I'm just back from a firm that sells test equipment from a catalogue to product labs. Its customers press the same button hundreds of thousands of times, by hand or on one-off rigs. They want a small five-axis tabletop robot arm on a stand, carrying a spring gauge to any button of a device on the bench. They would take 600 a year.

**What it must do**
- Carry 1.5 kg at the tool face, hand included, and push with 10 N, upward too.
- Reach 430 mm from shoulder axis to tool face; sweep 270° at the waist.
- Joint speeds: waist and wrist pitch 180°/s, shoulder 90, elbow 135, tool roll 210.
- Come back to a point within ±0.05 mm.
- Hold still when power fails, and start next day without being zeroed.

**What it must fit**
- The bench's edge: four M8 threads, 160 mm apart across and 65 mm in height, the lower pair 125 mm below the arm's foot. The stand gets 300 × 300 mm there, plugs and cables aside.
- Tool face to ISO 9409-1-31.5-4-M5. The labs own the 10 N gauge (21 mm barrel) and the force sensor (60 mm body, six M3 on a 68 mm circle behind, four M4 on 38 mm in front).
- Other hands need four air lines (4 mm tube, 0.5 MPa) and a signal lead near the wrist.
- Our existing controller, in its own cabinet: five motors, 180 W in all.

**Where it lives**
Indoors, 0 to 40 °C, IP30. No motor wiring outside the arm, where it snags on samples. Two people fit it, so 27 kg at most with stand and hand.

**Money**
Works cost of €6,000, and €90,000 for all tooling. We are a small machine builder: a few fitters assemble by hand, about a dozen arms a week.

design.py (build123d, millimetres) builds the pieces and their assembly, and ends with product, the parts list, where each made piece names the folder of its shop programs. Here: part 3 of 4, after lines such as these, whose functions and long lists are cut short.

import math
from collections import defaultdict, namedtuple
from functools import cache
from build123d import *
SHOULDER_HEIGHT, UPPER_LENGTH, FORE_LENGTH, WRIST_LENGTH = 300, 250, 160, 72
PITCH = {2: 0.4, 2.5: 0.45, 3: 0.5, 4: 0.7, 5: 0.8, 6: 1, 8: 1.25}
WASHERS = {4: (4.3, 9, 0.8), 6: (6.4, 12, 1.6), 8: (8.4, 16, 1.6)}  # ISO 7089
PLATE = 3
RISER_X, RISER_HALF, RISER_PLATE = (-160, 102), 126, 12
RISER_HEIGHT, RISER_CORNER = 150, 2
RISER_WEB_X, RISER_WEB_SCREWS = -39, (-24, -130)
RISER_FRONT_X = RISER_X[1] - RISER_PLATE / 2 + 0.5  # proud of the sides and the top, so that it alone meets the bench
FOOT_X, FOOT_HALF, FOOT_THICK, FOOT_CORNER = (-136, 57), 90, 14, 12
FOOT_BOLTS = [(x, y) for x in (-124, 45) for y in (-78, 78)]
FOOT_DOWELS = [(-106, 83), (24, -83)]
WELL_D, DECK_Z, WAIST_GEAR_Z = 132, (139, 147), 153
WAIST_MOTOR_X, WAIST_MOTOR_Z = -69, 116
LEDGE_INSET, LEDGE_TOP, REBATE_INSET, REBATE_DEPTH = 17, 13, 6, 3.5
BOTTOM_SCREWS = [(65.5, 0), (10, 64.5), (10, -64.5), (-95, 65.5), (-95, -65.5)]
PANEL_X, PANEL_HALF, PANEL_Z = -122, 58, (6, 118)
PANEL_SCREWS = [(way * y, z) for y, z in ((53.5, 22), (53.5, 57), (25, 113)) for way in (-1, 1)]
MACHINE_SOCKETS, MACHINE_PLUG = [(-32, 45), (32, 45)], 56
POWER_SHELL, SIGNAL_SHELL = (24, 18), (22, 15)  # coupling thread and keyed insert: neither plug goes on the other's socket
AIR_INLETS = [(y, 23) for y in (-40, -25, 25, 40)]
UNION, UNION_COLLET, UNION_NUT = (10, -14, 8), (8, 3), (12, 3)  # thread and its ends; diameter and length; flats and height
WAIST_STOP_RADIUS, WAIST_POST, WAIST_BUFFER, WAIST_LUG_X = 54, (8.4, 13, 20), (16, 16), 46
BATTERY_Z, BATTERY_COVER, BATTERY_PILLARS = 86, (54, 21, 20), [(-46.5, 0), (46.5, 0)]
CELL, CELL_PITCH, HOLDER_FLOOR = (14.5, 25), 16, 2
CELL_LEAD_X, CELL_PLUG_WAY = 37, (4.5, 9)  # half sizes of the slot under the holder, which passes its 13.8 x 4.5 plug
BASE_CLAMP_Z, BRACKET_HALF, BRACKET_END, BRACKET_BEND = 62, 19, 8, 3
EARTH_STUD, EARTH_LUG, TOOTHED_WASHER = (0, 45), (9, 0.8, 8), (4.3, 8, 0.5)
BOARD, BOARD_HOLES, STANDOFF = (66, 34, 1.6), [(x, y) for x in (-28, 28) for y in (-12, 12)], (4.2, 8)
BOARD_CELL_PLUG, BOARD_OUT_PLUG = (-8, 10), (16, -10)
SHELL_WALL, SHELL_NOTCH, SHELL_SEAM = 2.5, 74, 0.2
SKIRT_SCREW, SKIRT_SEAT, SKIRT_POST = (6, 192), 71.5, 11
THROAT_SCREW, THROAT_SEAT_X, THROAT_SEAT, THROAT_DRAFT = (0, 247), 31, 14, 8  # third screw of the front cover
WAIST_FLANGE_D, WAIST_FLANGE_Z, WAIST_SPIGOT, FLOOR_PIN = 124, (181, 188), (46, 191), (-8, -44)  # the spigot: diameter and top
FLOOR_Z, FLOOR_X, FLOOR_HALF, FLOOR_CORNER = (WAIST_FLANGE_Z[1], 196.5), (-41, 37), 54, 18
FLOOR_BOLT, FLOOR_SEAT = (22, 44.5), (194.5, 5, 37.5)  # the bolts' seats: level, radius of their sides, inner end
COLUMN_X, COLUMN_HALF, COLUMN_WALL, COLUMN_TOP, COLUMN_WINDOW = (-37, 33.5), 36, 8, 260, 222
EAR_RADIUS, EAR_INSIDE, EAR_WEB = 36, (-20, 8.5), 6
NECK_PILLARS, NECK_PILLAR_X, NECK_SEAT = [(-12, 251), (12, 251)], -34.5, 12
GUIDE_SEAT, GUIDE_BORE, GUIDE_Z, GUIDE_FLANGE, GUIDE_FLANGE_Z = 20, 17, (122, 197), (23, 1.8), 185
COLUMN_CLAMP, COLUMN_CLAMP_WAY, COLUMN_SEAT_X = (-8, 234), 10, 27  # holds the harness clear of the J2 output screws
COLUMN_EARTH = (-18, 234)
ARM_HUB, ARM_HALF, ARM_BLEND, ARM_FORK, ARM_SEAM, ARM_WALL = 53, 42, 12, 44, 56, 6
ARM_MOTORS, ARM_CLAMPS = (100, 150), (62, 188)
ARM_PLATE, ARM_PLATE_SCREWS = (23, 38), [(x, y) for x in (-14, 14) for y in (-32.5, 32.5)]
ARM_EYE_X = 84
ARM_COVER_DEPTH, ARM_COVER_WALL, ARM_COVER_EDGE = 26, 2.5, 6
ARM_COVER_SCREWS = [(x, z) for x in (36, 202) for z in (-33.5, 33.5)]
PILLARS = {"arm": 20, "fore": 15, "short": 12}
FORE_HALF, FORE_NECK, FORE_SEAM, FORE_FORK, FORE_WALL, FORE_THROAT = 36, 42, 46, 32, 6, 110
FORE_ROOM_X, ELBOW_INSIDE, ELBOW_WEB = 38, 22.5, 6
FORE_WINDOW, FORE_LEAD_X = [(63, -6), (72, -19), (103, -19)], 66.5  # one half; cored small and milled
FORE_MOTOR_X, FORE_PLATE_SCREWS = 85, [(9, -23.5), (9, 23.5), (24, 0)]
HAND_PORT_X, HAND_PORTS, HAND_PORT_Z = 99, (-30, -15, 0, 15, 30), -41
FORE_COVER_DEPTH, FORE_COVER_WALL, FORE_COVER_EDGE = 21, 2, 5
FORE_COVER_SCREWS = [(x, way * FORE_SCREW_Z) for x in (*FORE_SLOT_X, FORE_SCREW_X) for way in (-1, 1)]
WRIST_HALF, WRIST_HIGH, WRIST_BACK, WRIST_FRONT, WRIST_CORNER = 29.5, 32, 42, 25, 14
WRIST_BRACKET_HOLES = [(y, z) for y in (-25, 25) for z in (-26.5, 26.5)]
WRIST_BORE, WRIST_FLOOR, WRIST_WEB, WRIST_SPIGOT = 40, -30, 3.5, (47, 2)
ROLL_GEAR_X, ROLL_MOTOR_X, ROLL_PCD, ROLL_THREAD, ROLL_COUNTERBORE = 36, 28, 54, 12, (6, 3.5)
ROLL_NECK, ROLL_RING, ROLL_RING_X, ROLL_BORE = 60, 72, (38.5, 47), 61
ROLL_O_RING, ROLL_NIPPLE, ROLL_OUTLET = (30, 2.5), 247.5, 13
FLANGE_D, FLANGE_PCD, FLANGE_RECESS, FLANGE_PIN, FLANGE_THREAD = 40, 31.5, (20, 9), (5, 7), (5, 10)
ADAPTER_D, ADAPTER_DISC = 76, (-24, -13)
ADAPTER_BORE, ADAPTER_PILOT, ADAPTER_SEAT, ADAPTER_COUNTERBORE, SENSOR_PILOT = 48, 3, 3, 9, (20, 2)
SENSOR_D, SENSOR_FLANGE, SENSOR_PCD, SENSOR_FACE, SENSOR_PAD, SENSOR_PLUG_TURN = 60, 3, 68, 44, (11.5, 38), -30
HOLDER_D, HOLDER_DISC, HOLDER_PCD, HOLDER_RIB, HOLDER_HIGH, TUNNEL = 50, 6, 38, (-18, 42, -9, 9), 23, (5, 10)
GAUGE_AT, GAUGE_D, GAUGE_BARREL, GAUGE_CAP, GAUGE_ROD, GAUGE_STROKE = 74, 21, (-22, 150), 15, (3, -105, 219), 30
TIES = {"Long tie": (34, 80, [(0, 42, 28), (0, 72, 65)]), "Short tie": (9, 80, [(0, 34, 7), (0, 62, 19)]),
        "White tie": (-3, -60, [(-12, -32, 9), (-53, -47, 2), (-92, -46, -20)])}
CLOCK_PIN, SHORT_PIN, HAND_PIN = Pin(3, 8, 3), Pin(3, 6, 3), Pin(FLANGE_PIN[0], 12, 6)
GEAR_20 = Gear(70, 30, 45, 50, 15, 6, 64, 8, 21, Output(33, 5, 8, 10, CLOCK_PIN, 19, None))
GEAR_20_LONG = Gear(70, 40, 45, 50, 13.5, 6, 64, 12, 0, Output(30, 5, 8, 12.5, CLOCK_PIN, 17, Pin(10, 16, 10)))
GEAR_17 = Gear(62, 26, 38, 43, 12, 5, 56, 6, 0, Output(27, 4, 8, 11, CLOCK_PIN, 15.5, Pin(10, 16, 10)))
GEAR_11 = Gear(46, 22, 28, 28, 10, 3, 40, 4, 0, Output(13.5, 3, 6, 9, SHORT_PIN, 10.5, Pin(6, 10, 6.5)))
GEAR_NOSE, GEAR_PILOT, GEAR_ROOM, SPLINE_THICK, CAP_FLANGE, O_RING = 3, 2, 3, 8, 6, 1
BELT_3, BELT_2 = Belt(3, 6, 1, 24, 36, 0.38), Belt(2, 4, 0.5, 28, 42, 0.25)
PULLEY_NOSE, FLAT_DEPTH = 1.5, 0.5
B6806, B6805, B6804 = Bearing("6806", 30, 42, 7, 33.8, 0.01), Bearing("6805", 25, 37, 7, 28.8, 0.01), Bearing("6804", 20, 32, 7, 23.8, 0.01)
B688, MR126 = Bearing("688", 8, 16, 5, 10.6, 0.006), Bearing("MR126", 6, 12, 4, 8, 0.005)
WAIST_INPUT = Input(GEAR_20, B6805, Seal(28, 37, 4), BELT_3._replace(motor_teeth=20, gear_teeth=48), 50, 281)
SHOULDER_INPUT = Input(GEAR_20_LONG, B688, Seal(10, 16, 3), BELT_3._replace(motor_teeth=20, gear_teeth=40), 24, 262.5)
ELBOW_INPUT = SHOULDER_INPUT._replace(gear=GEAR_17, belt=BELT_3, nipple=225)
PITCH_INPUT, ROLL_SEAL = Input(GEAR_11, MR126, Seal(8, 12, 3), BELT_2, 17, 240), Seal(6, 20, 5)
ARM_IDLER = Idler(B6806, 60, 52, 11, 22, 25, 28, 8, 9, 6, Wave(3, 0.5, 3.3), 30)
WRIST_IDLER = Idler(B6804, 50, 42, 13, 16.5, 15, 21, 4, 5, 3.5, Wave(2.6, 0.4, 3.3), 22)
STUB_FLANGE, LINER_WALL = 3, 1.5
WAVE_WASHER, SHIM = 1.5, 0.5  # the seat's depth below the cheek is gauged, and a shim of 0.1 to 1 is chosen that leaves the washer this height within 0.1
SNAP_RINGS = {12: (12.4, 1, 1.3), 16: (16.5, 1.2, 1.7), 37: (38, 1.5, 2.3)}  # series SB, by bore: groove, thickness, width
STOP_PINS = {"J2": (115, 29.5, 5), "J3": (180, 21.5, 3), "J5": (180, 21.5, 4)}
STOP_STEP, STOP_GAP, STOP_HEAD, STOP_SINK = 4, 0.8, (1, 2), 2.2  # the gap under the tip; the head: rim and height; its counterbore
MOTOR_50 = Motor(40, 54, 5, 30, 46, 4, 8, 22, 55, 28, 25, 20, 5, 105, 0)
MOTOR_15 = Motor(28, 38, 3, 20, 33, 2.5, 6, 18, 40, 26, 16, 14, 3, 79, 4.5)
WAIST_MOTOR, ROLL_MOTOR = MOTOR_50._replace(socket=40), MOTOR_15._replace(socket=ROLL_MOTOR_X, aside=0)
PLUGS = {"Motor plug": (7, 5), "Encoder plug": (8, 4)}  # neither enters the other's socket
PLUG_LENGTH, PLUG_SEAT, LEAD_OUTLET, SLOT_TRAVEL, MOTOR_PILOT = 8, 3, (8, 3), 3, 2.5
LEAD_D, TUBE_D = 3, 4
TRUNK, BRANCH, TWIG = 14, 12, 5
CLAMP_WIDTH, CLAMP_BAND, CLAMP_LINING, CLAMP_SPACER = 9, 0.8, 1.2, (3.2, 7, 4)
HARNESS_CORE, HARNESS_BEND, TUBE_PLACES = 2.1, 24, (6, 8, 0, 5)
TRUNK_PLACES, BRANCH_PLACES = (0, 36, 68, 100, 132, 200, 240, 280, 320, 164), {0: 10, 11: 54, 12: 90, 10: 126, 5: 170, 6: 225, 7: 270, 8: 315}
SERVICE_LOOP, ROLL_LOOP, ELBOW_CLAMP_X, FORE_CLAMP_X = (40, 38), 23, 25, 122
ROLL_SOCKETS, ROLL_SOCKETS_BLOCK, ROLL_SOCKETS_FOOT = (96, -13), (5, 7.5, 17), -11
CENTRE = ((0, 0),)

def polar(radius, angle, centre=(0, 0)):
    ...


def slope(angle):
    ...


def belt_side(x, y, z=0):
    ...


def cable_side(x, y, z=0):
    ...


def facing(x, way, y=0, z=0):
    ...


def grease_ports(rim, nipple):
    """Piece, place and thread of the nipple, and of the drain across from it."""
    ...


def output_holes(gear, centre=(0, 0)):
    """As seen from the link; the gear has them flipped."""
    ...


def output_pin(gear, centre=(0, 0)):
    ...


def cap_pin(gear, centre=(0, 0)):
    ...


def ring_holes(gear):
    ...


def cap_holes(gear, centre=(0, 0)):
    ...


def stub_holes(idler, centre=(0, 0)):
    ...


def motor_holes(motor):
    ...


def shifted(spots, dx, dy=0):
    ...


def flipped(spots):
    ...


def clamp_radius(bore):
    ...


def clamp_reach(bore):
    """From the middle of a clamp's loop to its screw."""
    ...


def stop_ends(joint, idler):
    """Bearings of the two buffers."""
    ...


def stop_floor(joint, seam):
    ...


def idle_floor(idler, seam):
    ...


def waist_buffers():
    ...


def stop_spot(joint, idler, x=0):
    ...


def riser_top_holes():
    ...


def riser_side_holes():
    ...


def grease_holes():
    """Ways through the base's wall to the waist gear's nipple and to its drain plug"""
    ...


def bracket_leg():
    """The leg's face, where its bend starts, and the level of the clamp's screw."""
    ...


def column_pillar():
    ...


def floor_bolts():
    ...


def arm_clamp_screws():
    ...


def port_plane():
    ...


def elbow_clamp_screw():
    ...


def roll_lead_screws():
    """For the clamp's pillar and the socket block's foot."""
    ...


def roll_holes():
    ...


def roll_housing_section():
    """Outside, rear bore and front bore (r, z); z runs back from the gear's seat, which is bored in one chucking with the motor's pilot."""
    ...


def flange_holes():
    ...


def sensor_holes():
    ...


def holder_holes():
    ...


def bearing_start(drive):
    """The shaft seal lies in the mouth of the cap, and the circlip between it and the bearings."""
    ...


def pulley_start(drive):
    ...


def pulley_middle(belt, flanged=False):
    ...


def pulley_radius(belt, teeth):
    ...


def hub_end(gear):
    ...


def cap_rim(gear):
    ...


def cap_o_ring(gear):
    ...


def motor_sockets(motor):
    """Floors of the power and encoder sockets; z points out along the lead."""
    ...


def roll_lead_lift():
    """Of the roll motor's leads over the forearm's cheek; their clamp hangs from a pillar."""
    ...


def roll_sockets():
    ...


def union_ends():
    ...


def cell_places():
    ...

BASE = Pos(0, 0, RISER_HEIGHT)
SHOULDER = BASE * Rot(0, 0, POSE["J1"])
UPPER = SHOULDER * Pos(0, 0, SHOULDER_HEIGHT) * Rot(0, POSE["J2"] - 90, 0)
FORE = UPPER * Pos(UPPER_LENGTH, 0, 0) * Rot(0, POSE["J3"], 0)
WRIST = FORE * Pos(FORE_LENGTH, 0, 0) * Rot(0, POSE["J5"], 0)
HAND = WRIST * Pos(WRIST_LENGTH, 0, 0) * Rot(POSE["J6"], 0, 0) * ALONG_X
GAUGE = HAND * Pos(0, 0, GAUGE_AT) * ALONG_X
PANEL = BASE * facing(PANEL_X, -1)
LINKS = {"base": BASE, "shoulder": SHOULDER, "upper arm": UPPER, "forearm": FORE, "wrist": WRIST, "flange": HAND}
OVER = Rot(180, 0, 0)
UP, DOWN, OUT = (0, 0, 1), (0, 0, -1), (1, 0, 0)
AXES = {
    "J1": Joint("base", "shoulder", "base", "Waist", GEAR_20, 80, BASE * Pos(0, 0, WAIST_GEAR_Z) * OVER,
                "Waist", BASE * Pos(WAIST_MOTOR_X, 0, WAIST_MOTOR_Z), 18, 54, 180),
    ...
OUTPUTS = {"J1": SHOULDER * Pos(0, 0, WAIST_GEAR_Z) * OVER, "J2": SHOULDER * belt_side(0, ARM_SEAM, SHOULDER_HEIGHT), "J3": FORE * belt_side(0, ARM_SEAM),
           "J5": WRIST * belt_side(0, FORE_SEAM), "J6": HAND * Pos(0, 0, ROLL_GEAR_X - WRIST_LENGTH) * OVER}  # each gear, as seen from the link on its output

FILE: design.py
MOTORS = {"Waist": WAIST_MOTOR, "Arm": MOTOR_50, "Pitch": MOTOR_15, "Roll": ROLL_MOTOR}

PLACES, BODIES, JOINS, KEY = defaultdict(list), defaultdict(list), [], defaultdict(dict)


def fit(piece, body, at):
    """Places one copy of a piece on a body, and gives its name."""
    PLACES[piece].append(at)
    BODIES[body].append(f"{piece}-{len(PLACES[piece])}")
    return BODIES[body][-1]


def fit_all(piece, body, at, spots, z=0):
    return [fit(piece, body, at * Pos(x, y, z)) for x, y in spots]


def point(at, *p):
    return (at * Pos(*p)).position


def way(at, direction):
    return point(at, *direction) - at.position


def listed(vector):
    return [round(v, 5) for v in vector]


def put(names, at, direction=UP, travel=30):
    return {"put": [names] if isinstance(names, str) else names, "from": listed(way(at, direction)), "travel": travel}


def moved(names, at, *path):
    return {"put": names, "path": [listed(way(at, move)) for move in path]}


def aside(name, steps, at, direction, travel):
    return [{"group": name, "steps": steps}, put("@" + name, at, direction, travel)]


def joined(names, other, how):
    JOINS.extend([name, other, how] for name in names)
    return names


def set_screw(body, at, z, shaft, length=4):
    return put(fit(f"Thread lock set screw M3x{length}", body, at * Pos(shaft / 2 - FLAT_DEPTH + length, 0, z) * Rot(0, 90, 0)), at, OUT, 25)


def dowel(pin, body, at, spot, into):
    return put(joined(fit_all(f"Dowel {pin.d}x{pin.length}", body, at, [spot], pin.proud - pin.length), into, "press"), at)


def grease_fittings(body, at, rim, nipple):
    return [put(fit(piece, body, at * port), at * port) for piece, port, _ in grease_ports(rim, nipple)]


def shaft_seal(seal, housing, body, at, back):
    """Pressed in from the gear's side, until its back meets a stop."""
    return put(joined([fit("Shaft seal {}x{}x{}".format(*seal), body, at * Pos(0, 0, back - seal.width))], housing, "press"), at, DOWN)


def output_link(joint):
    j = AXES[joint]
    return j.on if j.carrier == j.moves else j.moves


def output_dowels(joint, link):
    """Steps that press the dowels into the bare link, over an anvil. The gear slides onto them, so that no press force passes its bearing or its cup."""
    gear = AXES[joint].gear
    pins = [(gear.out.centre, *CENTRE)] * (joint in STOP_PINS) + [(gear.out.clock, *flipped([output_pin(gear)]))]
    return [dowel(pin, output_link(joint), OUTPUTS[joint] * Pos(0, 0, -gear.length), spot, link) for pin, spot in pins]


def gear_unit(joint, seat_z):
    """Steps that close a strain wave gear over its wave generator."""
    j = AXES[joint]
    fixed = [fit(f"{j.name} {part}", j.carrier, j.gear_at) for part in ("circular spline", "cross roller outer ring", "lip seal")]
    turning = [fit(f"{j.name} {part}", output_link(joint), OUTPUTS[joint]) for part in ("flexspline", "cross roller inner ring")]
    KEY[joint]["flexspline"] = turning[0]
    bore, cord = ROLL_O_RING if joint == "J6" else cap_o_ring(j.gear)
    return [put(fit(f"O-ring {bore}", j.carrier, j.gear_at * Pos(0, 0, 0.4 * cord - GEAR_PILOT)), j.gear_at, DOWN),
            put(fixed + turning, j.gear_at, DOWN),
            put(fit_all("Cap screw M3x20", j.carrier, j.gear_at, ring_holes(j.gear), seat_z), j.gear_at, UP, 80)]


def output_screws(joint, body, at):
    """The screws that hold a link on its gear; on a casting they bear on a steel plate."""
    j = AXES[joint]
    if j.gear is GEAR_11:
        return [], fit_all("Cap screw M3x10", body, at, output_holes(j.gear))
    screw = "Thread lock cap screw " + ("M5x20" if j.gear.out.screw == 5 else "M4x16")
    return [fit(f"{j.name} clamp plate", body, at)], fit_all(screw, body, at, output_holes(j.gear), PLATE)


def cartridge(joint, drive, cap_piece, shaft_piece):
    """Steps that build a belt-fed gear on the bench."""
    j, b, spin = AXES[joint], drive.bearing, f"{joint} input"
    at = j.gear_at
    cap, shaft = fit(cap_piece, j.carrier, at), fit(shaft_piece, spin, at)
    steps = [{"put": [cap]}, *grease_fittings(j.carrier, at, cap_rim(j.gear), drive.nipple)]
    for k in (1, 0):
        place = at * Pos(0, 0, bearing_start(drive) + k * b.width)
        steps.append(put([fit(f"Bearing {b.name} outer ring", j.carrier, place)]
                         + joined([fit(f"Bearing {b.name} inner ring", spin, place)], shaft, "press"), at, DOWN))
    pulley_at, circlip = at * Pos(0, 0, pulley_start(drive)), bearing_start(drive) - SNAP_RINGS[b.outer][1]
    KEY[joint]["pulley"] = fit(f"Pulley {drive.belt.gear_teeth}T bore {b.bore}", spin, pulley_at)
    KEY[joint]["cam"] = fit(f"{j.name} wave generator", spin, at)
    steps += [put(fit(f"Circlip {b.outer}", j.carrier, at * Pos(0, 0, circlip)), at, DOWN), put(shaft, at, DOWN, 40), shaft_seal(drive.seal, cap, j.carrier, at, circlip),
              put(KEY[joint]["pulley"], at), set_screw(spin, pulley_at, pulley_middle(drive.belt), b.bore, 3 if j.gear.bore else 4),
              put(KEY[joint]["cam"], at, DOWN), set_screw(spin, at, hub_end(j.gear) + 2.25, b.bore), *gear_unit(joint, CAP_FLANGE)]
    return steps


def servo(joint, at):
    """The parts of a servo motor."""
    j = AXES[joint]
    motor, braked = MOTORS[j.motor], joint != "J6"
    KEY[joint].update(stator=fit(f"{j.motor} motor stator", j.carrier, at), rotor=fit(f"{j.motor} motor rotor", f"{joint} motor", at),
                      sockets=[at * s for s in motor_sockets(motor)])
    brake = [fit(f"{j.motor} motor brake", j.carrier, at * Pos(0, 0, -motor.stator))] if braked else []
    encoder = fit(f"{j.motor} motor encoder", j.carrier, at * Pos(0, 0, -motor.stator - motor.brake * braked))
    KEY[joint]["plugged"] = encoder if motor is MOTOR_15 else KEY[joint]["stator"]
    return [KEY[joint]["stator"], KEY[joint]["rotor"], *brake, encoder]


def motor_plugs(joint, body=None):
    return joined([fit(plug, body or AXES[joint].carrier, s) for plug, s in zip(PLUGS, KEY[joint]["sockets"])], KEY[joint]["plugged"], "press")


def belted_motor(joint, drive, belt, toward):
    """Steps that put a motor on its plate, with its pulley in the plane of the gear's. The slack belt is laid round that pulley on the bench,
    slides onto the gear's as the motor goes in, and is tensioned by the plate's slots."""
    j, spin = AXES[joint], f"{joint} motor"
    motor = MOTORS[j.motor]
    plate, screw, at = ("Pitch", "Cap screw M2.5x6", j.motor_at * Rot(0, 0, 180)) if motor is MOTOR_15 else ("Arm", "Cap screw M4x10", j.motor_at)
    belt_at = j.gear_at * Pos(0, 0, pulley_start(drive) + pulley_middle(drive.belt)) * Rot(0, 0, toward)
    pulley_at = at * Pos(0, 0, (at.inverse() * belt_at).position.Z - pulley_middle(drive.belt, True))
    KEY[joint].update(pinion=fit(f"Pulley {drive.belt.motor_teeth}T bore {motor.shaft}", spin, pulley_at), belt=fit(belt, j.carrier, belt_at))
    return [{"put": [fit(f"{plate} motor plate", j.carrier, j.motor_at)]}, put(servo(joint, at), at, DOWN),
            put([fit(screw, j.carrier, at * Pos(x, y, -motor.flange) * OVER) for x, y in motor_holes(motor)], at, DOWN, 120),
            put(KEY[joint]["pinion"], at), set_screw(spin, pulley_at, pulley_middle(drive.belt, True), motor.shaft), {"put": [KEY[joint]["belt"]], "in_place": "wound"}]


def cap_dowel(joint, fork):
    j = AXES[joint]
    return dowel(CLOCK_PIN, j.carrier, j.gear_at, cap_pin(j.gear), fork)


def fork_joint(joint, drive, idler, x, seam, web, hub_at, cap, shaft, size):
    """Steps that close a fork round its link, while a fixture holds the two: gear, output screws, idle bearing, stop pin and stub."""
    j, b, inner = AXES[joint], idler.bearing, output_link(joint)
    near, hub_near = LINKS[j.carrier] * cable_side(x, seam), hub_at * cable_side(0, 0)
    steps = aside(f"{joint} gear", cartridge(joint, drive, cap, shaft), j.gear_at, UP, 55)
    stub, liner, floor = fit(f"{size} idle stub", j.carrier, near), fit(f"{size} stub liner", j.carrier, near), idle_floor(idler, seam)
    bearing_at = hub_near * Pos(0, 0, floor + SHIM + WAVE_WASHER)
    bearing = [fit(f"Bearing {b.name} outer ring", inner, bearing_at), *joined([fit(f"Bearing {b.name} inner ring", j.carrier, bearing_at)], stub, "press")]
    return steps + [
        put(fit_all("Cap screw M3x12", j.carrier, j.gear_at, cap_holes(j.gear), CAP_FLANGE), j.gear_at),
        *(put(names, near, UP, 2 * seam) for names in output_screws(joint, inner, hub_near * Pos(0, 0, j.gear.length + web - seam)) if names),
        *(put(fit(f"{piece} {b.outer}", inner, hub_near * Pos(0, 0, floor + z)), near, UP, 40) for piece, z in (("Shim washer", 0), ("Wave washer", SHIM))),
        put(fit_all(f"{j.name} stop pin", j.carrier, near, [stop_spot(joint, idler)], -STOP_SINK), near, UP, 40),
        *aside(f"{joint} stub", [{"put": [stub]}, put(bearing, near, DOWN), put(joined([liner], stub, "press"), near, UP, 40)], near, UP, 40),
        put(fit_all("Cap screw M3x10", j.carrier, near, stub_holes(idler), STUB_FLANGE), near)]


def buffers(joint, idler, seam, hub, body, hub_at):
    at = hub_at * cable_side(0, stop_floor(joint, seam))
    return put(joined(fit_all(f"Stop buffer {idler.groove}", body, at, [polar(idler.stop_radius, a) for a in stop_ends(joint, idler)]), hub, "glue"), at)


def covered(piece, body, at, spots, pillar, wall, foot=0, cover_at=None):
    length = PILLARS[pillar]
    return [put(fit_all(f"Pillar M3x{length}", body, at, spots, foot), at), put(fit(piece, body, cover_at or at), at, UP, 90),
            put(fit_all("Cover screw", body, at, spots, foot + length + wall), at)]


def clamp(bore, body, at):
    return [fit(f"{part} {bore}", body, at) for part in ("Harness clamp", "Clamp lining")]


def build_riser():
    sides = [BASE * Pos(0, side * (RISER_HALF - RISER_PLATE / 2), 0) for side in (-1, 1)]
    top = fit("Riser top", "base", BASE)
    near, far = BASE * cable_side(0, RISER_HALF), BASE * belt_side(0, RISER_HALF)
    cross = [fit(piece, "base", BASE * Pos(x, 0, 0)) for piece, x in (("Riser web", RISER_WEB_X), ("Riser front", RISER_FRONT_X))]
    return [{"put": [fit("Riser side", "base", sides[0])]}, put(cross, far),
            put(fit_all("Cap screw M5x25", "base", near, riser_side_holes()), near), put(fit("Riser side", "base", sides[1]), far),
            put(fit_all("Cap screw M5x25", "base", far, flipped(riser_side_holes())), far), put(top, BASE),
            put(fit_all("Countersunk screw M5x20", "base", BASE, riser_top_holes()), BASE),
            put(joined(fit_all("Dowel 6x16", "base", BASE, FOOT_DOWELS, -10), top, "press"), BASE)]

def build_base():
    j, under, holder = AXES["J1"], BASE * Pos(0, 0, REBATE_DEPTH - PLATE), BASE * Pos(0, 0, WAIST_MOTOR_Z - PLATE)
    base, motor = fit("Base", "base", BASE), belted_motor("J1", WAIST_INPUT, "Waist belt", 180) + [put(motor_plugs("J1"), BASE, DOWN, 70)]
    leg = BASE * facing(bracket_leg()[0], 1, 0, BASE_CLAMP_Z) * Rot(0, 0, 90)
    inside = [{"put": [base]}, dowel(CLOCK_PIN, "base", BASE * Pos(0, 0, DECK_Z[1]), cap_pin(j.gear), base),
              *aside("J1 gear", cartridge("J1", WAIST_INPUT, "Waist gear cap", "Waist input shaft"), BASE, UP, 50),
              put(fit_all("Cap screw M3x12", "base", BASE, cap_holes(j.gear), WAIST_GEAR_Z), BASE, UP, 45),
              *aside("J1 servo", motor, BASE, DOWN, 140),
              put(fit_all("Thread lock cap screw M4x12", "base", j.motor_at * OVER, ARM_PLATE_SCREWS[:2]), BASE, DOWN, 130),
              {"group": "harness holder", "steps": [{"put": [fit("Harness bracket", "base", holder)]}, put(clamp(TRUNK, "base", leg), leg),
                                                    put(fit_all("Cap screw M3x10", "base", leg, [(0, -clamp_reach(TRUNK))], 2 * CLAMP_BAND), leg)]},
              {"put": ["@harness holder"], "path": [[20, 0, 0], [0, 0, -130]]},
              put(fit_all("Cap screw M4x16", "base", j.motor_at * OVER, ARM_PLATE_SCREWS[2:], PLATE), BASE, DOWN, 130),
              put(fit("Bottom plate", "base", under), BASE, DOWN),
              put(fit_all("Countersunk screw M3x8", "base", under * OVER, BOTTOM_SCREWS), BASE, DOWN)]
    return [*aside("base unit", inside, BASE, UP, 30), put(fit_all("Washer M8", "base", BASE, FOOT_BOLTS, FOOT_THICK), BASE),
            put(fit_all("Cap screw M8x30", "base", BASE, FOOT_BOLTS, FOOT_THICK + WASHERS[8][2]), BASE, UP, 40),
            put(joined(fit_all("Waist buffer", "base", BASE, waist_buffers(), DECK_Z[1]), base, "glue"), BASE),
            *(put(fit("Grease hole screw", "base", BASE * at), BASE * at) for at in grease_holes())]


def build_panel():
    plate, face, cells = fit("Connector plate", "base", PANEL), PANEL * Pos(0, 0, PLATE), PANEL * Pos(0, BATTERY_Z, PLATE)
    board, ways = cells * Rot(0, 180, 0), [(kind, face * Pos(-y, z, 0)) for kind, (y, z) in zip(("Machine", "Signal"), MACHINE_SOCKETS)]
    steps = [{"put": [plate]}, put(joined(fit_all("Board standoff", "base", board, BOARD_HOLES), plate, "press"), PANEL),
             put(fit("Battery board", "base", board * Pos(0, 0, STANDOFF[1])), board),
             put(fit_all("Cover screw", "base", board, BOARD_HOLES, STANDOFF[1] + BOARD[2]), board),
             put([fit(f"{kind} socket", "base", at) for kind, at in ways], PANEL), put(fit_all("Air union", "base", face, AIR_INLETS), PANEL),
             *(put(fit_all("Union nut", "base", at, AIR_INLETS), at) for at in (face, PANEL * Rot(0, 180, 0))),
             put(fit_all("Socket nut", "base", PANEL * Rot(0, 180, 0), MACHINE_SOCKETS), board), put(fit_all("Washer M4", "base", face, [EARTH_STUD]), PANEL),
             put(fit_all("Cap screw M4x10", "base", face, [EARTH_STUD], WASHERS[4][2]), PANEL)]
    washer, lug = TOOTHED_WASHER[2], EARTH_LUG[1]
    for piece, z, turn in (("Toothed washer", 0, 0), ("Earth lug", washer, 0), ("Earth lug", washer + lug, 180), ("Nut M4", washer + 2 * lug, 0)):
        steps.append(put(fit(piece, "base", PANEL * Pos(*EARTH_STUD, -z) * OVER * Rot(0, 0, turn)), board))
    pillars, *lid = covered("Battery cover", "base", cells, BATTERY_PILLARS, "short", FORE_COVER_WALL, HOLDER_FLOOR)
    steps += [put(fit("Battery holder", "base", cells), PANEL), pillars]  # its lead is plugged into the board on the bench
    return [*aside("connector panel", steps, PANEL, UP, 30), put(fit_all("Cap screw M3x10", "base", face, PANEL_SCREWS), PANEL),
            put(joined([fit("Backup cell", "base", cells * c) for c in cell_places()], "Battery holder-1", "snap"), PANEL), *lid,
            put([fit(f"{kind} plug", "base", at) for kind, at in ways], PANEL)]


def build_shoulder():
    flange, frame = fit("Waist flange", "shoulder", SHOULDER * Pos(0, 0, WAIST_FLANGE_Z[0])), fit("Shoulder frame", "shoulder", SHOULDER)
    post = SHOULDER * Pos(-WAIST_STOP_RADIUS, 0, WAIST_FLANGE_Z[0]) * OVER
    stack = (("Washer M8", 0), ("Stop post", WASHERS[8][2]), ("Cap screw M8x30", WASHERS[8][2] + WAIST_POST[2]))
    steps = [{"put": [flange]}, dowel(CLOCK_PIN, "shoulder", SHOULDER * Pos(0, 0, FLOOR_Z[0]), FLOOR_PIN, flange), *output_dowels("J1", flange),
             *(put(fit(piece, "shoulder", post * Pos(0, 0, z)), post) for piece, z in stack),
             put(joined([fit("Guide tube", "shoulder", SHOULDER * Pos(0, 0, GUIDE_Z[0]))], flange, "press"), BASE, DOWN, 50)]
    return [*aside("waist flange unit", steps, BASE, UP, 70),
            put(fit_all("Thread lock cap screw M5x16", "shoulder", SHOULDER, output_holes(GEAR_20), WAIST_SPIGOT[1]), BASE),
            *aside("shoulder unit", [{"put": [frame]}, *output_dowels("J2", frame),
                                     buffers("J2", ARM_IDLER, ARM_SEAM, frame, "shoulder", SHOULDER * Pos(0, 0, SHOULDER_HEIGHT))], BASE, UP, 30),
            *(put(fit_all(piece, "shoulder", SHOULDER, floor_bolts(), FLOOR_SEAT[0] + z), BASE) for piece, z in (("Washer M6", 0), ("Thread lock cap screw M6x16", WASHERS[6][2])))]


def build_inner_clamps():
    """The harness's clamps in the shoulder and behind the elbow, each on a pillar, and the shoulder's earth lug."""
    wall, earth = SHOULDER * facing(COLUMN_SEAT_X, -1, *column_pillar()), SHOULDER * facing(NECK_PILLAR_X, -1, *COLUMN_EARTH) * Rot(0, 0, 180)
    stack = (("Toothed washer", 0), ("Earth lug", TOOTHED_WASHER[2]), ("Cap screw M4x10", TOOTHED_WASHER[2] + EARTH_LUG[1]))
    steps = [put(fit("Pillar M3x20", "shoulder", wall), wall, UP, 110),
             moved(clamp(TRUNK, "shoulder", SHOULDER * facing(COLUMN_SEAT_X - PILLARS["arm"], -1, *COLUMN_CLAMP) * Rot(0, 0, -90)), SHOULDER, (0, 0, -24), (-100, 0, 0)),
             put(fit("Cover screw", "shoulder", wall * Pos(0, 0, PILLARS["arm"] + 2 * CLAMP_BAND)), wall, UP, 100),
             *(put(fit(piece, "shoulder", earth * Pos(0, 0, z)), earth) for piece, z in stack)]
    foot = FORE * Pos(*elbow_clamp_screw()[:2], FORE_WALL - FORE_HALF + PILLARS["arm"])
    post = [{"put": [fit("Pillar M3x20", "forearm", foot * OVER)]}, put(clamp(BRANCH, "forearm", foot * Rot(0, 0, 180) * Pos(0, clamp_reach(BRANCH), 0)), FORE),
            put(fit("Nut M3", "forearm", foot * Pos(0, 0, 2 * CLAMP_BAND)), FORE)]
    return steps + [{"group": "elbow clamp", "steps": post}, moved(["@elbow clamp"], FORE, (0, 0, 12), (FORE_MOTOR_X - ELBOW_CLAMP_X, 0, 0), (0, -110, 0)),
                    put(fit("Countersunk screw M3x12", "forearm", FORE * Pos(*elbow_clamp_screw()) * OVER), FORE, DOWN)]


def build_arm():
    upper, fore, wrist = fit("Upper arm", "upper arm", UPPER), fit("Forearm", "forearm", FORE), fit("Wrist housing", "wrist", WRIST)
    steps = [*aside("upper arm unit", [{"put": [upper]}, cap_dowel("J2", upper), cap_dowel("J3", upper)], UPPER, UP, 100),
             *fork_joint("J2", SHOULDER_INPUT, ARM_IDLER, 0, ARM_SEAM, EAR_WEB, SHOULDER * Pos(0, 0, SHOULDER_HEIGHT),
                         "Shoulder gear cap", "Arm input shaft", "Arm"),
             put(fit("Blanking screw", "upper arm", UPPER * Pos(ARM_EYE_X, 0, ARM_HALF + 0.8)), UPPER),
             *aside("forearm unit", [{"put": [fore]}, *output_dowels("J3", fore), cap_dowel("J5", fore),
                                     buffers("J3", ARM_IDLER, ARM_SEAM, fore, "forearm", FORE)], FORE, OUT, 100),
             *fork_joint("J3", ELBOW_INPUT, ARM_IDLER, UPPER_LENGTH, ARM_SEAM, ELBOW_WEB, FORE, "Elbow gear cap", "Arm input shaft", "Arm"),
             *aside("wrist unit", [{"put": [wrist]}, *output_dowels("J5", wrist), buffers("J5", WRIST_IDLER, FORE_SEAM, wrist, "wrist", WRIST),
                                   put(fit_all("Bracket screw", "wrist", WRIST * facing(WRIST_FRONT, 1), WRIST_BRACKET_HOLES), WRIST, OUT)], FORE, OUT, 90),
             *fork_joint("J5", PITCH_INPUT, WRIST_IDLER, FORE_LENGTH, FORE_SEAM, WRIST_WEB, WRIST, "Pitch gear cap", "Pitch input shaft", "Wrist"),
             *build_inner_clamps()]
    for joint, drive, belt, toward in (("J2", SHOULDER_INPUT, "Shoulder belt", 0), ("J3", ELBOW_INPUT, "Elbow belt", 180), ("J5", PITCH_INPUT, "Pitch belt", 180)):
        j = AXES[joint]
        screw, spots = ("Thread lock cap screw M4x12", ARM_PLATE_SCREWS) if j.motor == "Arm" else ("Cap screw M3x10", FORE_PLATE_SCREWS)
        steps += [*aside(f"{joint} servo", belted_motor(joint, drive, belt, toward), j.motor_at, UP, 125),
                  put(fit_all(screw, j.carrier, j.motor_at, spots, MOTORS[j.motor].plate), j.motor_at), put(motor_plugs(joint), j.motor_at, DOWN, 80)]
    return steps


def build_roll():
    j = AXES["J6"]
    at, flange = j.gear_at, fit("Tool flange", "flange", HAND)
    motor_z, ledge = ROLL_GEAR_X - ROLL_MOTOR_X, roll_housing_section()[2][-2][1]
    cam_at, block_at = at * Rot(0, 0, 180), FORE * cable_side(0, FORE_SEAM) * Pos(*ROLL_SOCKETS)
    KEY["J6"]["cam"] = fit("Wrist wave generator", "J6 motor", cam_at)
    housing = fit("Roll housing", "wrist", at)
    steps = [{"put": [housing]}, *grease_fittings("wrist", at, ROLL_NECK / 2, ROLL_NIPPLE), put(servo("J6", j.motor_at), at, UP, 40),
             put([fit("Cap screw M2.5x8", "wrist", j.motor_at * Pos(x, y, -MOTOR_15.flange) * OVER) for x, y in motor_holes(MOTOR_15)], at, UP, 70),
             shaft_seal(ROLL_SEAL, housing, "wrist", at, motor_z - MOTOR_PILOT), put(KEY["J6"]["cam"], at, DOWN), set_screw("J6 motor", cam_at, hub_end(j.gear) + 2.25, MOTOR_15.shaft),
             *gear_unit("J6", motor_z - ROLL_COUNTERBORE[1])]
    KEY["J6"].update(plugged=fit("Socket block", "forearm", block_at), sockets=[block_at * socket for socket in roll_sockets()])
    pinned = [{"put": [flange]}, *output_dowels("J6", flange), dowel(HAND_PIN, "flange", HAND, (FLANGE_PCD / 2, 0), flange)]
    return aside("roll unit", steps, at, DOWN, 70) + [
        put(fit_all("Cap screw M3x25", "wrist", at * OVER, roll_holes(), -ledge), at, DOWN, 45),
        put(KEY["J6"]["plugged"], block_at), put(fit_all("Cap screw M3x10", "forearm", block_at, [(0, ROLL_SOCKETS_FOOT)], PLATE), block_at),
        moved(motor_plugs("J6", "forearm"), block_at, (PLUG_LENGTH, 0, 0), (0, 0, 40)),
        *aside("tool flange unit", pinned, HAND, UP, 30),
        put(fit_all("Cap screw M3x10", "flange", HAND, output_holes(j.gear), -FLANGE_RECESS[1]), HAND)]


def build_covers():
    steps = [put(fit("Front shoulder cover", "shoulder", SHOULDER), SHOULDER, OUT, 90)]
    for side in (cable_side, belt_side):
        at = SHOULDER * side(SKIRT_SCREW[0], SKIRT_SEAT + 2, SKIRT_SCREW[1])
        steps.append(put(fit("Cover screw", "shoulder", at), at))
    steps.append(put(fit("Cover screw", "shoulder", SHOULDER * facing(THROAT_SEAT_X + SHELL_WALL, 1, *THROAT_SCREW)), SHOULDER, OUT, 50))
    last = covered("Rear shoulder cover", "shoulder", SHOULDER * facing(NECK_PILLAR_X, -1), NECK_PILLARS, "fore", SHELL_WALL, cover_at=SHOULDER)
    for side in (cable_side, belt_side):
        last += covered("Arm cover", "upper arm", UPPER * side(0, ARM_SEAM), ARM_COVER_SCREWS, "arm", ARM_COVER_WALL)
        last += covered("Forearm cover", "forearm", FORE * side(0, FORE_SEAM), FORE_COVER_SCREWS, "fore", FORE_COVER_WALL)
    return steps, last


def build_clamps():
    steps, at, lift, ends = [], UPPER * cable_side(0, ARM_SEAM), CLAMP_SPACER[2], 2 * CLAMP_BAND
    for (x, z), bore in zip(arm_clamp_screws(), (TRUNK, BRANCH)):
        steps += [put(fit("Clamp spacer", "upper arm", at * Pos(x, z)), at), put(clamp(bore, "upper arm", at * Pos(x, 0, lift)), at),
                  put(fit("Cap screw M3x12", "upper arm", at * Pos(x, z, lift + ends)), at)]
    at, top = FORE * cable_side(0, FORE_SEAM) * Pos(*roll_lead_screws()[0]), PILLARS["fore"] + ends
    return steps + [put(fit("Pillar M3x15", "forearm", at), at), put(clamp(TWIG, "forearm", at * Pos(0, -clamp_reach(TWIG), top) * OVER), at),
                    put(fit("Cover screw", "forearm", at * Pos(0, 0, top)), at)]


def build_ports():
    """Each tube is drawn out through its hole and pushed into its union, which swivels on it as it is screwed in."""
    ports = {y: FORE * port_plane().location * Pos(0, y, 0) * OVER for y in HAND_PORTS}
    return [put([fit("Air union" if y else "Hand socket", "forearm", at) for y, at in ports.items()], ports[0]),
            put([fit("Union nut", "forearm", at) for y, at in ports.items() if y], ports[0])]


SENSOR_PLUG = HAND * Rot(0, 0, SENSOR_PLUG_TURN) * Pos(0, SENSOR_D / 2 + 2, SENSOR_PAD[0] + 1)


def build_hand():
    sensor, holder = fit("Force sensor", "flange", HAND), fit("Probe holder", "flange", HAND * Pos(0, 0, SENSOR_FACE))
    gauge = [fit("Gauge barrel", "flange", GAUGE), fit("Gauge cap", "flange", GAUGE * Pos(0, 0, GAUGE_BARREL[1])), fit("Gauge rod", "probe", GAUGE),
             fit("Gauge spring", "flange", GAUGE * Pos(0, 0, GAUGE_BARREL[0] + 12))]
    ties = [fit(name, "flange", GAUGE * Pos(0, 0, tie[0])) for name, tie in TIES.items()]
    return [put(fit("Hand adapter", "flange", HAND), HAND), put(fit_all("Thread lock cap screw M5x10", "flange", HAND, flange_holes(), ADAPTER_SEAT), HAND),
            put([sensor, fit("Sensor plug", "flange", SENSOR_PLUG)], HAND),
            put(fit_all("Cap screw M3x10", "flange", HAND, sensor_holes(), ADAPTER_DISC[1] + SENSOR_FLANGE), HAND, UP, 70),
            put(holder, HAND), put(fit_all("Thread lock cap screw M4x12", "flange", HAND, holder_holes(), SENSOR_FACE + HOLDER_DISC), HAND), put(gauge, HAND),
            {"put": joined(joined(ties, gauge[0], "tie"), holder, "tie"), "in_place": "tied"}]


def build():
    front_cover, covers = build_covers()
    return (build_riser() + build_base() + build_shoulder() + front_cover + build_arm() + build_roll() + build_clamps() + build_ports()
            + build_panel() + covers + build_hand())


def copies(piece, shape):
    return [at * shape for at in PLACES[piece]]


# ================================================================ cables
def on(body, *points, bend=0):
    return [(body, point(LINKS[body], *p), bend) for p in points]


def cable(d, finish, corners):
    """A cable along straight runs, rounded at each corner (body, point, radius) to three diameters or more."""
    runs = [(b[1] - a[1]).normalized() for a, b in zip(corners, corners[1:])]
    through = [(*corners[0][:2], runs[0])]
    for (body, corner, bend), before, after in zip(corners[1:-1], runs, runs[1:]):
        cut = max(bend, 3.2 * d) * slope(before.get_angle(after) / 2)
        through += [(body, corner - before * cut, before), (body, corner + after * cut, after)] if cut > 0.5 else [(body, corner, after)]
    through.append((*corners[-1][:2], runs[-1]))
    return {"d": d, "finish": finish, "through": [[body, listed(p), listed(t)] for body, p, t in through]}


def strand(place, bore=TRUNK):
    """Where a lead or tube lies in the squeezed bundle: in the trunk ten round the outside and four in the core, in the branch eight round one."""
    ring = (bore - (TUBE_D if place in TUBE_PLACES else LEAD_D)) / 2
    if bore == BRANCH:
        return polar(ring, BRANCH_PLACES[place]) if place in BRANCH_PLACES else (0, 0)
    return polar(ring, TRUNK_PLACES[place]) if place < 10 else polar(HARNESS_CORE, 90 * place - 135)


def to_waist(place, start):
    """From a place on the connector plate round a loop that lets the plate come out for service, and up the waist"""
    (a, b), (front, high) = strand(place), SERVICE_LOOP
    return on("base", start, (front + a, *start[1:]), (front + a, b, high + a), (a, b, high + a), (a, b, BASE_CLAMP_Z + CLAMP_WIDTH / 2))


def to_shoulder(place, start, end):
    """On through the shoulder's clamp, out through the J2 stub and along the upper arm as far as end"""
    (a, b), (side, level), r = strand(place), COLUMN_CLAMP, clamp_radius(TRUNK)
    x, y = a + COLUMN_SEAT_X - PILLARS["arm"] - r, a - ARM_SEAM - CLAMP_SPACER[2] - r
    return (to_waist(place, start) + on("shoulder", (a, b, GUIDE_Z[1] + 5), (x, b + side, level - CLAMP_WIDTH), bend=HARNESS_BEND)
            + on("shoulder", (x, b + side, SHOULDER_HEIGHT + b), bend=HARNESS_BEND - 3 + b)
            + on("upper arm", (x, y, b), (end - a, y, b), bend=HARNESS_BEND - 4 - a))


def to_forearm(place, start):
    """On through the J3 stub and the clamp behind the elbow"""
    (a, b), r = strand(place, BRANCH), clamp_radius(BRANCH)
    y, z = a - ARM_SEAM - CLAMP_SPACER[2] - r, b + FORE_WALL - FORE_HALF + PILLARS["arm"] + r
    return (to_shoulder(place, start, ARM_MOTORS[1] - 10) + on("upper arm", (ARM_CLAMPS[1] - 16, y, b), (UPPER_LENGTH - a, y, b), bend=HARNESS_BEND - 5 - a)
            + on("forearm", (-a, -a, z), bend=HARNESS_BEND - 5 + a) + on("forearm", (ELBOW_CLAMP_X + 11, -a, z)))


def socket_pin(socket, pin):
    return PANEL_X + 10 - PLATE, *polar(6, 60 * pin, MACHINE_SOCKETS[socket])


def plug_end(joint, k, lead=0, body=None):
    return [(body or AXES[joint].carrier, point(KEY[joint]["sockets"][k], 0, 0, PLUG_LENGTH + lead), 0)]


def roll_lead(k):
    """From its plug through the clamp, round a slack loop that winds about J5, and through the stub to the roll motor"""
    y, side = -FORE_SEAM - roll_lead_lift(), (TWIG - LEAD_D) * (0.5 - k)
    line = ROLL_SOCKETS[1] + side
    loop = [(FORE_CLAMP_X - 6, line), (FORE_CLAMP_X + 12 - side / 2, line), (FORE_LENGTH - 12 - side / 2, ROLL_LOOP + side),
            (FORE_LENGTH + ROLL_LOOP + side, ROLL_LOOP + side), (FORE_LENGTH + ROLL_LOOP + side, -side), (FORE_LENGTH, -side)]
    return (plug_end("J6", k, 0, "forearm") + plug_end("J6", k, 3, "forearm") + on("forearm", *((x, y, z) for x, z in loop))
            + on("wrist", (0, -MOTOR_15.frame / 2 - LEAD_OUTLET[1], -side)))


def coiled_lead():
    start, end, turns, radius = point(BASE, 112, -90, 5), point(BASE, 180, 0, 90), 22, 7.5
    coil = Plane(start, z_dir=end - start)
    rise = (end - start).length / turns
    first = cable(3.5, "black rubber", on("base", (20, -106, 2), (74, -102, 2), (96, -98, 2.5)))
    loops = [["base", listed(point(coil.location, *polar(radius, 90 * k), rise * k / 4)),
              listed(way(coil.location, (*polar(radius, 90 * k + 90), rise / (2 * math.pi))).normalized())] for k in range(4 * turns - 1)]
    last = cable(3.5, "black rubber", on("base", (186, 4, 110)) + on("forearm", (127, 0, -90), (185, -4, -51), bend=35)
                 + [("flange", point(SENSOR_PLUG, *p), 16) for p in ((-44, -24, -12), (-38, 5, 12), (-7, 5, 12))])
    return first | {"through": first["through"] + loops + last["through"]}


def wiring():
    cables, beside, block = [], -FORE_SEAM - roll_lead_lift(), ROLL_SOCKETS[0] - ROLL_SOCKETS_BLOCK[0]
    for k, finish in enumerate(("black rubber", "grey rubber")):
        y, z = MACHINE_SOCKETS[k]
        drop = [(PANEL_X - PLATE - MACHINE_PLUG, y, z), (PANEL_X - 100, y, z), (PANEL_X - 100, y, 6 - RISER_HEIGHT), (PANEL_X - 190, y, 6 - RISER_HEIGHT)]
        first, way_z, block_z = socket_pin(k, 0), -3 - 3.5 * k, ROLL_SOCKETS[1] + roll_sockets()[k].position.Y
        over = point(FORE.inverse(), *plug_end("J5", k, 10)[0][1])
        waist = on("base", first, (-42, *first[1:]), (-42, -23.5, z)) if k else on("base", first)
        leads = [waist + plug_end("J1", k, 23) + plug_end("J1", k),
                 to_shoulder(1 + k, socket_pin(k, 1), ARM_MOTORS[0] - 22) + plug_end("J2", k, 15) + plug_end("J2", k),
                 to_shoulder(3 + k, socket_pin(k, 2), ARM_MOTORS[1] - 30) + plug_end("J3", k, 15) + plug_end("J3", k),
                 to_forearm(11 + k, socket_pin(k, 3)) + on("forearm", (FORE_LEAD_X, 0, over.Z), (FORE_LEAD_X, over.Y, over.Z)) + plug_end("J5", k, 10) + plug_end("J5", k),
                 to_forearm(10 + 3 * k, socket_pin(k, 4))
                 + on("forearm", (FORE_LEAD_X, 0, way_z), (FORE_LEAD_X, beside, way_z), (block - 4, beside, block_z), (block, beside, block_z)), roll_lead(k)]
        cables += [cable(12, "black rubber", on("base", *drop)), *(cable(LEAD_D, finish, lead) for lead in leads)]
    outlet, cell_plug, out_plug = shifted([(-CELL_LEAD_X, 0), BOARD_CELL_PLUG, BOARD_OUT_PLUG], 0, BATTERY_Z)
    board, loop = PANEL_X + STANDOFF[1] + BOARD[2], PANEL_X + 25
    cables += [cable(LEAD_D, "red rubber", on("base", (PANEL_X + 1, *outlet), (loop + 2, *outlet), (loop + 2, *cell_plug), (board, *cell_plug))),
               cable(2, "red rubber", on("base", (board, *out_plug), (loop, *out_plug), (loop, *MACHINE_SOCKETS[1]), (PANEL_X + 10 - PLATE, *MACHINE_SOCKETS[1])))]
    lug, centre = (-EARTH_LUG[0], EARTH_STUD[1]), MACHINE_SOCKETS[0]
    earth = [(PANEL_X + 10 - PLATE, *centre), (loop - 4, *centre), (loop - 4, *lug), (PANEL_X + TOOTHED_WASHER[2] + EARTH_LUG[2], *lug)]
    cables.append(cable(2.5, "green rubber", on("base", *earth)))
    barrel, (y, z), behind, low = TOOTHED_WASHER[2] + EARTH_LUG[2], *shifted([COLUMN_EARTH], EARTH_LUG[0]), COLUMN_X[0] - 15, COLUMN_WINDOW - 12
    bond = (on("base", (PANEL_X + barrel + EARTH_LUG[1], -lug[0], lug[1]), (loop - 4, -lug[0], lug[1])) + to_waist(9, (loop - 4, 23, 33))
            + on("shoulder", (*strand(9), low), (behind, y, low), (behind, y, z), (NECK_PILLAR_X - barrel, y, z)))
    cables.append(cable(2.5, "green rubber", bond))

    def to_port(place, start, y, depth):
        bend, end = (tuple(point(port_plane().location, 0, y, z)) for z in (7.5 - union_ends()[0], depth))
        return to_forearm(place, start) + on("forearm", (64, y, bend[2]), bend, end)

    for inlet, place, port in zip(AIR_INLETS, TUBE_PLACES, (3, 1, 0, 4)):
        cables.append(cable(TUBE_D, "#3a7bd0 plastic", to_port(place, (PANEL_X - PLATE - union_ends()[0], *inlet), HAND_PORTS[port], -union_ends()[0])))
    return cables + [cable(LEAD_D, "grey rubber", to_port(7, socket_pin(1, 5), HAND_PORTS[2], 5)), coiled_lead()]


# ================================================================ bill of materials
PAINT, COVER_GREY = "#e2e0dc paint", "#d9d9d7 plastic"
MADE = {
    ("aluminium A356", PAINT): ["Base", "Shoulder frame", "Upper arm", "Forearm"],
    ("ABS", COVER_GREY): ["Battery cover", "Front shoulder cover", "Rear shoulder cover", "Arm cover", "Forearm cover"],
    ("aluminium 6061-T6", PAINT): ["Wrist housing"],
    ("aluminium 6061-T6", "aluminium"): ["Roll housing", "Riser top", "Riser side", "Riser web", "Riser front"],
    ("aluminium 6061-T6", "black anodised"): ["Hand adapter", "Probe holder"],
    ("mild steel S235", "zinc steel"): ["Bottom plate", "Connector plate", "Harness bracket", "Arm motor plate", "Pitch motor plate",
                                        "Shoulder clamp plate", "Elbow clamp plate"],
    ("steel C45", "blackened steel"): ["Waist gear cap", "Shoulder gear cap", "Elbow gear cap", "Pitch gear cap", "Waist input shaft", "Arm input shaft",
                                       "Pitch input shaft", "Arm idle stub", "Wrist idle stub", "Waist flange", "Tool flange"],
    ("alloy steel 42CrMo4", "blackened steel"): ["Shoulder stop pin", "Elbow stop pin", "Wrist stop pin"],
    ("acetal (POM)", "white plastic"): ["Guide tube", "Arm stub liner", "Wrist stub liner"],
    ("FR4", "green plastic"): ["Battery board"],
}


def thread(male, d, z0, z1, spots=CENTRE, pitch=None):
    return [{"male": male, "d": d, "pitch": pitch or PITCH[d], "from": [x, y, z0], "to": [x, y, z1]} for x, y in spots]


def radial_thread(r0, r1, z):
    return [{"male": False, "d": 3, "pitch": PITCH[3], "from": [r1, 0, z], "to": [r0, 0, z]}]


def bought(name, finish="steel", material="steel", **more):
    return {"bought": name, "finish": finish, "material": material, **more}

def bill():
    pieces = {name: {"folder": name.lower().replace(" ", "_"), "material": material, "finish": finish} for (material, finish), names in MADE.items() for name in names}
    for name, size, gear, ratio, shaft, grams in (("Waist", "20, hollow", GEAR_20, 80, B6805.bore, 650), ("Shoulder", "20, long cup", GEAR_20_LONG, 160, B688.bore, 850),
                                                  ("Elbow", 17, GEAR_17, 100, B688.bore, 460), ("Wrist", 11, GEAR_11, 100, MR126.bore, 220)):
        unit = f"strain wave reducer size {size}, ratio {ratio}:1, with cross roller bearing"
        parts = {"circular spline": (0.16, []), "flexspline": (0.03, []), "lip seal": (0.003, []),
                 "cross roller outer ring": (0.48, thread(False, 3, -SPLINE_THICK, -SPLINE_THICK - 9, ring_holes(gear))),
                 "cross roller inner ring": (0.26, thread(False, gear.out.screw, -gear.length, gear.out.thread - gear.length, flipped(output_holes(gear)))),
                 "wave generator": (0.07, radial_thread(shaft / 2, shaft / 2 + 4.5, hub_end(gear) + 2.25))}
        for part, (share, threads) in parts.items():
            look = ("black rubber", "rubber NBR") if part.endswith("seal") else ()
            pieces[f"{name} {part}"] = bought(unit, *look, grams=round(share * grams), threads=threads)
    for name, unit, grams in (("Waist", "AC servo motor 50 W 0.16 N m, to 6000 rpm, with absolute encoder and brake 24 V 0.32 N m", (290, 80, 320, 60)),
                              ("Arm", "AC servo motor 50 W 0.16 N m, to 6000 rpm, with absolute encoder and brake 24 V 0.32 N m, sockets at the tail", (290, 80, 320, 60)),
                              ("Pitch", "AC servo motor 15 W 0.048 N m, with absolute encoder and brake 24 V 0.08 N m, sockets at the tail", (150, 40, 100, 20)),
                              ("Roll", "AC servo motor 15 W 0.048 N m, with absolute encoder and flying leads", (150, 35, 0, 20))):
        for part, finish, g in zip(("stator", "rotor", "brake", "encoder"), ("dark grey paint", "steel", "aluminium", "black plastic"), grams):
            if g:
                pieces[f"{name} motor {part}"] = bought(unit, finish, grams=g)
    for belt, teeth, bore in PULLEYS:
        pieces[f"Pulley {teeth}T bore {bore}"] = bought(f"timing pulley {belt.pitch} mm pitch, {teeth} teeth, bore {bore}", "aluminium", "aluminium",
                                                       threads=radial_thread(bore / 2, pulley_radius(belt, teeth), pulley_middle(belt, teeth == belt.motor_teeth)))
    for b, closure in ((B6806, "2RS"), (B6804, "2RS"), (B6805, "ZZ"), (B688, "ZZ"), (MR126, "ZZ")):
        name = f"ball bearing {b.name} {closure} {b.bore}x{b.outer}x{b.width}"
        pieces.update({f"Bearing {b.name} {ring} ring": bought(name) for ring in ("inner", "outer")})
    standards = {"Cap screw": "ISO4762", "Thread lock cap screw": "ISO4762",
                 "Countersunk screw": "ISO10642", "Thread lock set screw": "ISO4026", "Dowel": "ISO2338", "Washer": "ISO7089", "Nut": "ISO4032"}
    for name in PLACES:
        kind, _, size = name.rpartition(" ")
        if kind in standards:
            pieces[name] = {"bought": f"{standards[kind]} {size}"}
        elif kind == "Shaft seal":
            pieces[name] = bought(f"radial shaft seal {size}, for grease, without a spring", "black rubber", "rubber NBR")
        elif kind == "O-ring":
            pieces[name] = bought(f"ORING {size}x{ROLL_O_RING[1] if int(size) == ROLL_O_RING[0] else O_RING}", "black rubber", "rubber NBR")
        elif kind == "Circlip":
            pieces[name] = bought(f"circlip without lugs (snap ring SB) for a bore of {size}", "blackened steel", "spring steel", flexible=True)
    for idler in (ARM_IDLER, WRIST_IDLER):
        d, wave = idler.bearing.outer, idler.wave
        pieces[f"Wave washer {d}"] = bought(f"wave washer for a bearing of {d}, strip {wave.width} x {wave.strip}, free height {wave.free}, 90 N at a height of {WAVE_WASHER}",
                                            "blackened steel", "spring steel", flexible=True)
        pieces[f"Shim washer {d}"] = bought(f"shim washer DIN 988 {idler.shim_bore}x{d}x{SHIM}, chosen from 0.1 to 1 at assembly")
    for length in PILLARS.values():
        pieces[f"Pillar M3x{length}"] = bought(f"hexagon spacer M3 x {length}, male and female", "zinc steel",
                                               threads=thread(True, 3, 0, -6) + thread(False, 3, length, length - 8))
    for bore in (TRUNK, BRANCH, TWIG):
        unit = f"rubber-lined P-clip {bore}, band {CLAMP_WIDTH} wide, for M3"
        pieces |= {f"Harness clamp {bore}": bought(unit, "zinc steel"), f"Clamp lining {bore}": bought(unit, "black rubber", "rubber NBR")}
    for kind, (coupling, _), rating in (("Machine", POWER_SHELL, "26 poles, 5 A, power key"), ("Signal", SIGNAL_SHELL, "32 poles, 1 A, signal key")):
        pieces[f"{kind} socket"] = bought(f"round panel socket M20 x 1, {rating}", "chrome", "brass", grams=55,
                                          threads=thread(True, 20, 0, -10, pitch=1) + thread(True, coupling, 4, 16, pitch=1))
        pieces[f"{kind} plug"] = bought(f"round cable plug M{coupling} x 1, {rating}", "black plastic", "PA6", grams=80, threads=thread(False, coupling, 6, 16, pitch=1))
    gauge, sensor, port = "push-pull spring gauge 10 N, rod type", "six-axis force sensor 200 N, 24 V, with mounting bell and plug", thread(True, 8, 0, -5, pitch=1)
    return pieces | {
        "Cap screw M8x30": {"bought": "ISO4762 M8x30", "finish": "zinc steel"},
        "Cover screw": {"bought": "ISO7380 M3x8", "finish": "blackened steel"},
        "Blanking screw": {"bought": "ISO4026 M6x6", "finish": "blackened steel"},  # set flush with thread lock
        "Drain plug": {"bought": "ISO4026 M4x5", "finish": "zinc steel"},  # set flush with thread sealant
        "Grease hole screw": {"bought": "ISO4026 M5x6", "finish": "blackened steel"},
        "Bracket screw": {"bought": "ISO7380 M3x6", "finish": "zinc steel"},  # for a hand's cable bracket
        "Board standoff": {"bought": "STANDOFF M3x8"},
        "Waist belt": bought("timing belt 3 mm pitch, 243 long, 6 wide", "black rubber", "rubber CR", grams=4),
        "Shoulder belt": bought("timing belt 3 mm pitch, 291 long, 6 wide", "black rubber", "rubber CR", grams=5),
        "Elbow belt": bought("timing belt 3 mm pitch, 291 long, 6 wide", "black rubber", "rubber CR", grams=5),
        "Pitch belt": bought("timing belt GT2, 220 long, 4 wide", "black rubber", "rubber CR", grams=2),
        "Waist buffer": bought("urethane buffer 16 x 16", "#c98a2b rubber", "TPU"),
        "Stop buffer 5": bought("urethane buffer 5 x 3.5", "#c98a2b rubber", "TPU"),
        "Stop buffer 9": bought("urethane buffer 9 x 6", "#c98a2b rubber", "TPU"),
        "Stop post": bought("steel spacer 8.4 x 13 x 20", "zinc steel"),
        "Grease nipple": bought("flush grease nipple M3", "brass", "brass", threads=thread(True, 3, 0, -4)),
        "Motor plug": bought("keyed servo plug, 6 poles, 3 A", "white plastic", "PA6", grams=1),
        "Encoder plug": bought("keyed signal plug, 6 poles, 1 A", "black plastic", "PA6", grams=1),
        "Socket block": bought("two keyed sockets on a foot, 6 poles each, 3 A and 1 A", "white plastic", "PA6", grams=4),
        "Clamp spacer": bought("steel spacer 3.2 x 7 x 4", "zinc steel"),
        "Socket nut": bought("lock nut M20 x 1", "chrome", "brass", threads=thread(False, 20, 0, 4, pitch=1)),
        "Toothed washer": bought("toothed lock washer DIN 6798 A 4.3", "zinc steel", "spring steel"),
        "Earth lug": bought("crimp ring terminal M4 for 1.5 mm2, angled", "tin", "copper"),
        "Air union": bought("push-in bulkhead union M10 x 1 x 28, for 4 mm tube at both ends", "chrome", "brass", threads=thread(True, *UNION, pitch=1)),
        "Union nut": bought("lock nut M10 x 1, 12 across flats", "chrome", "brass", threads=thread(False, UNION[0], 0, UNION_NUT[1], pitch=1)),
        "Hand socket": bought("panel socket M8 x 1, 8 poles", "black plastic", "brass", threads=port),
        "Battery holder": bought("battery holder for five 1/2 AA cells, with a lead and a JST PH plug of 6 poles", "black plastic", "PP"),
        "Backup cell": bought("lithium cell 1/2 AA, 3.6 V", "#7a3fa0 plastic", grams=9),
        "Force sensor": bought(sensor, "black paint", "aluminium", grams=255, threads=thread(False, 4, SENSOR_FACE, SENSOR_FACE - 8, holder_holes())),
        "Sensor plug": bought(sensor, "steel", "zinc", grams=15),
        "Gauge barrel": bought(gauge, "black plastic", "aluminium", grams=55, threads=thread(True, 18, GAUGE_BARREL[1], GAUGE_BARREL[1] + 8, pitch=1)),
        "Gauge cap": bought(gauge, "#e8401c plastic", "ABS", grams=4, threads=thread(False, 18, 0, 9, pitch=1)),
        "Gauge rod": bought(gauge, "steel", grams=20),
        "Gauge spring": bought(gauge, "steel", "spring steel", grams=6),
        **{name: bought("cable tie 3.6 x 200", "white plastic" if name == "White tie" else "black plastic", "PA6", flexible=True) for name in TIES},
    }


PULLEYS = [(WAIST_INPUT.belt, 48, B6805.bore), (BELT_3, 36, B688.bore), (BELT_3, 24, MOTOR_50.shaft), (BELT_2, 42, MR126.bore), (BELT_2, 28, MOTOR_15.shaft),
           (SHOULDER_INPUT.belt, 20, MOTOR_50.shaft), (SHOULDER_INPUT.belt, 40, B688.bore)]
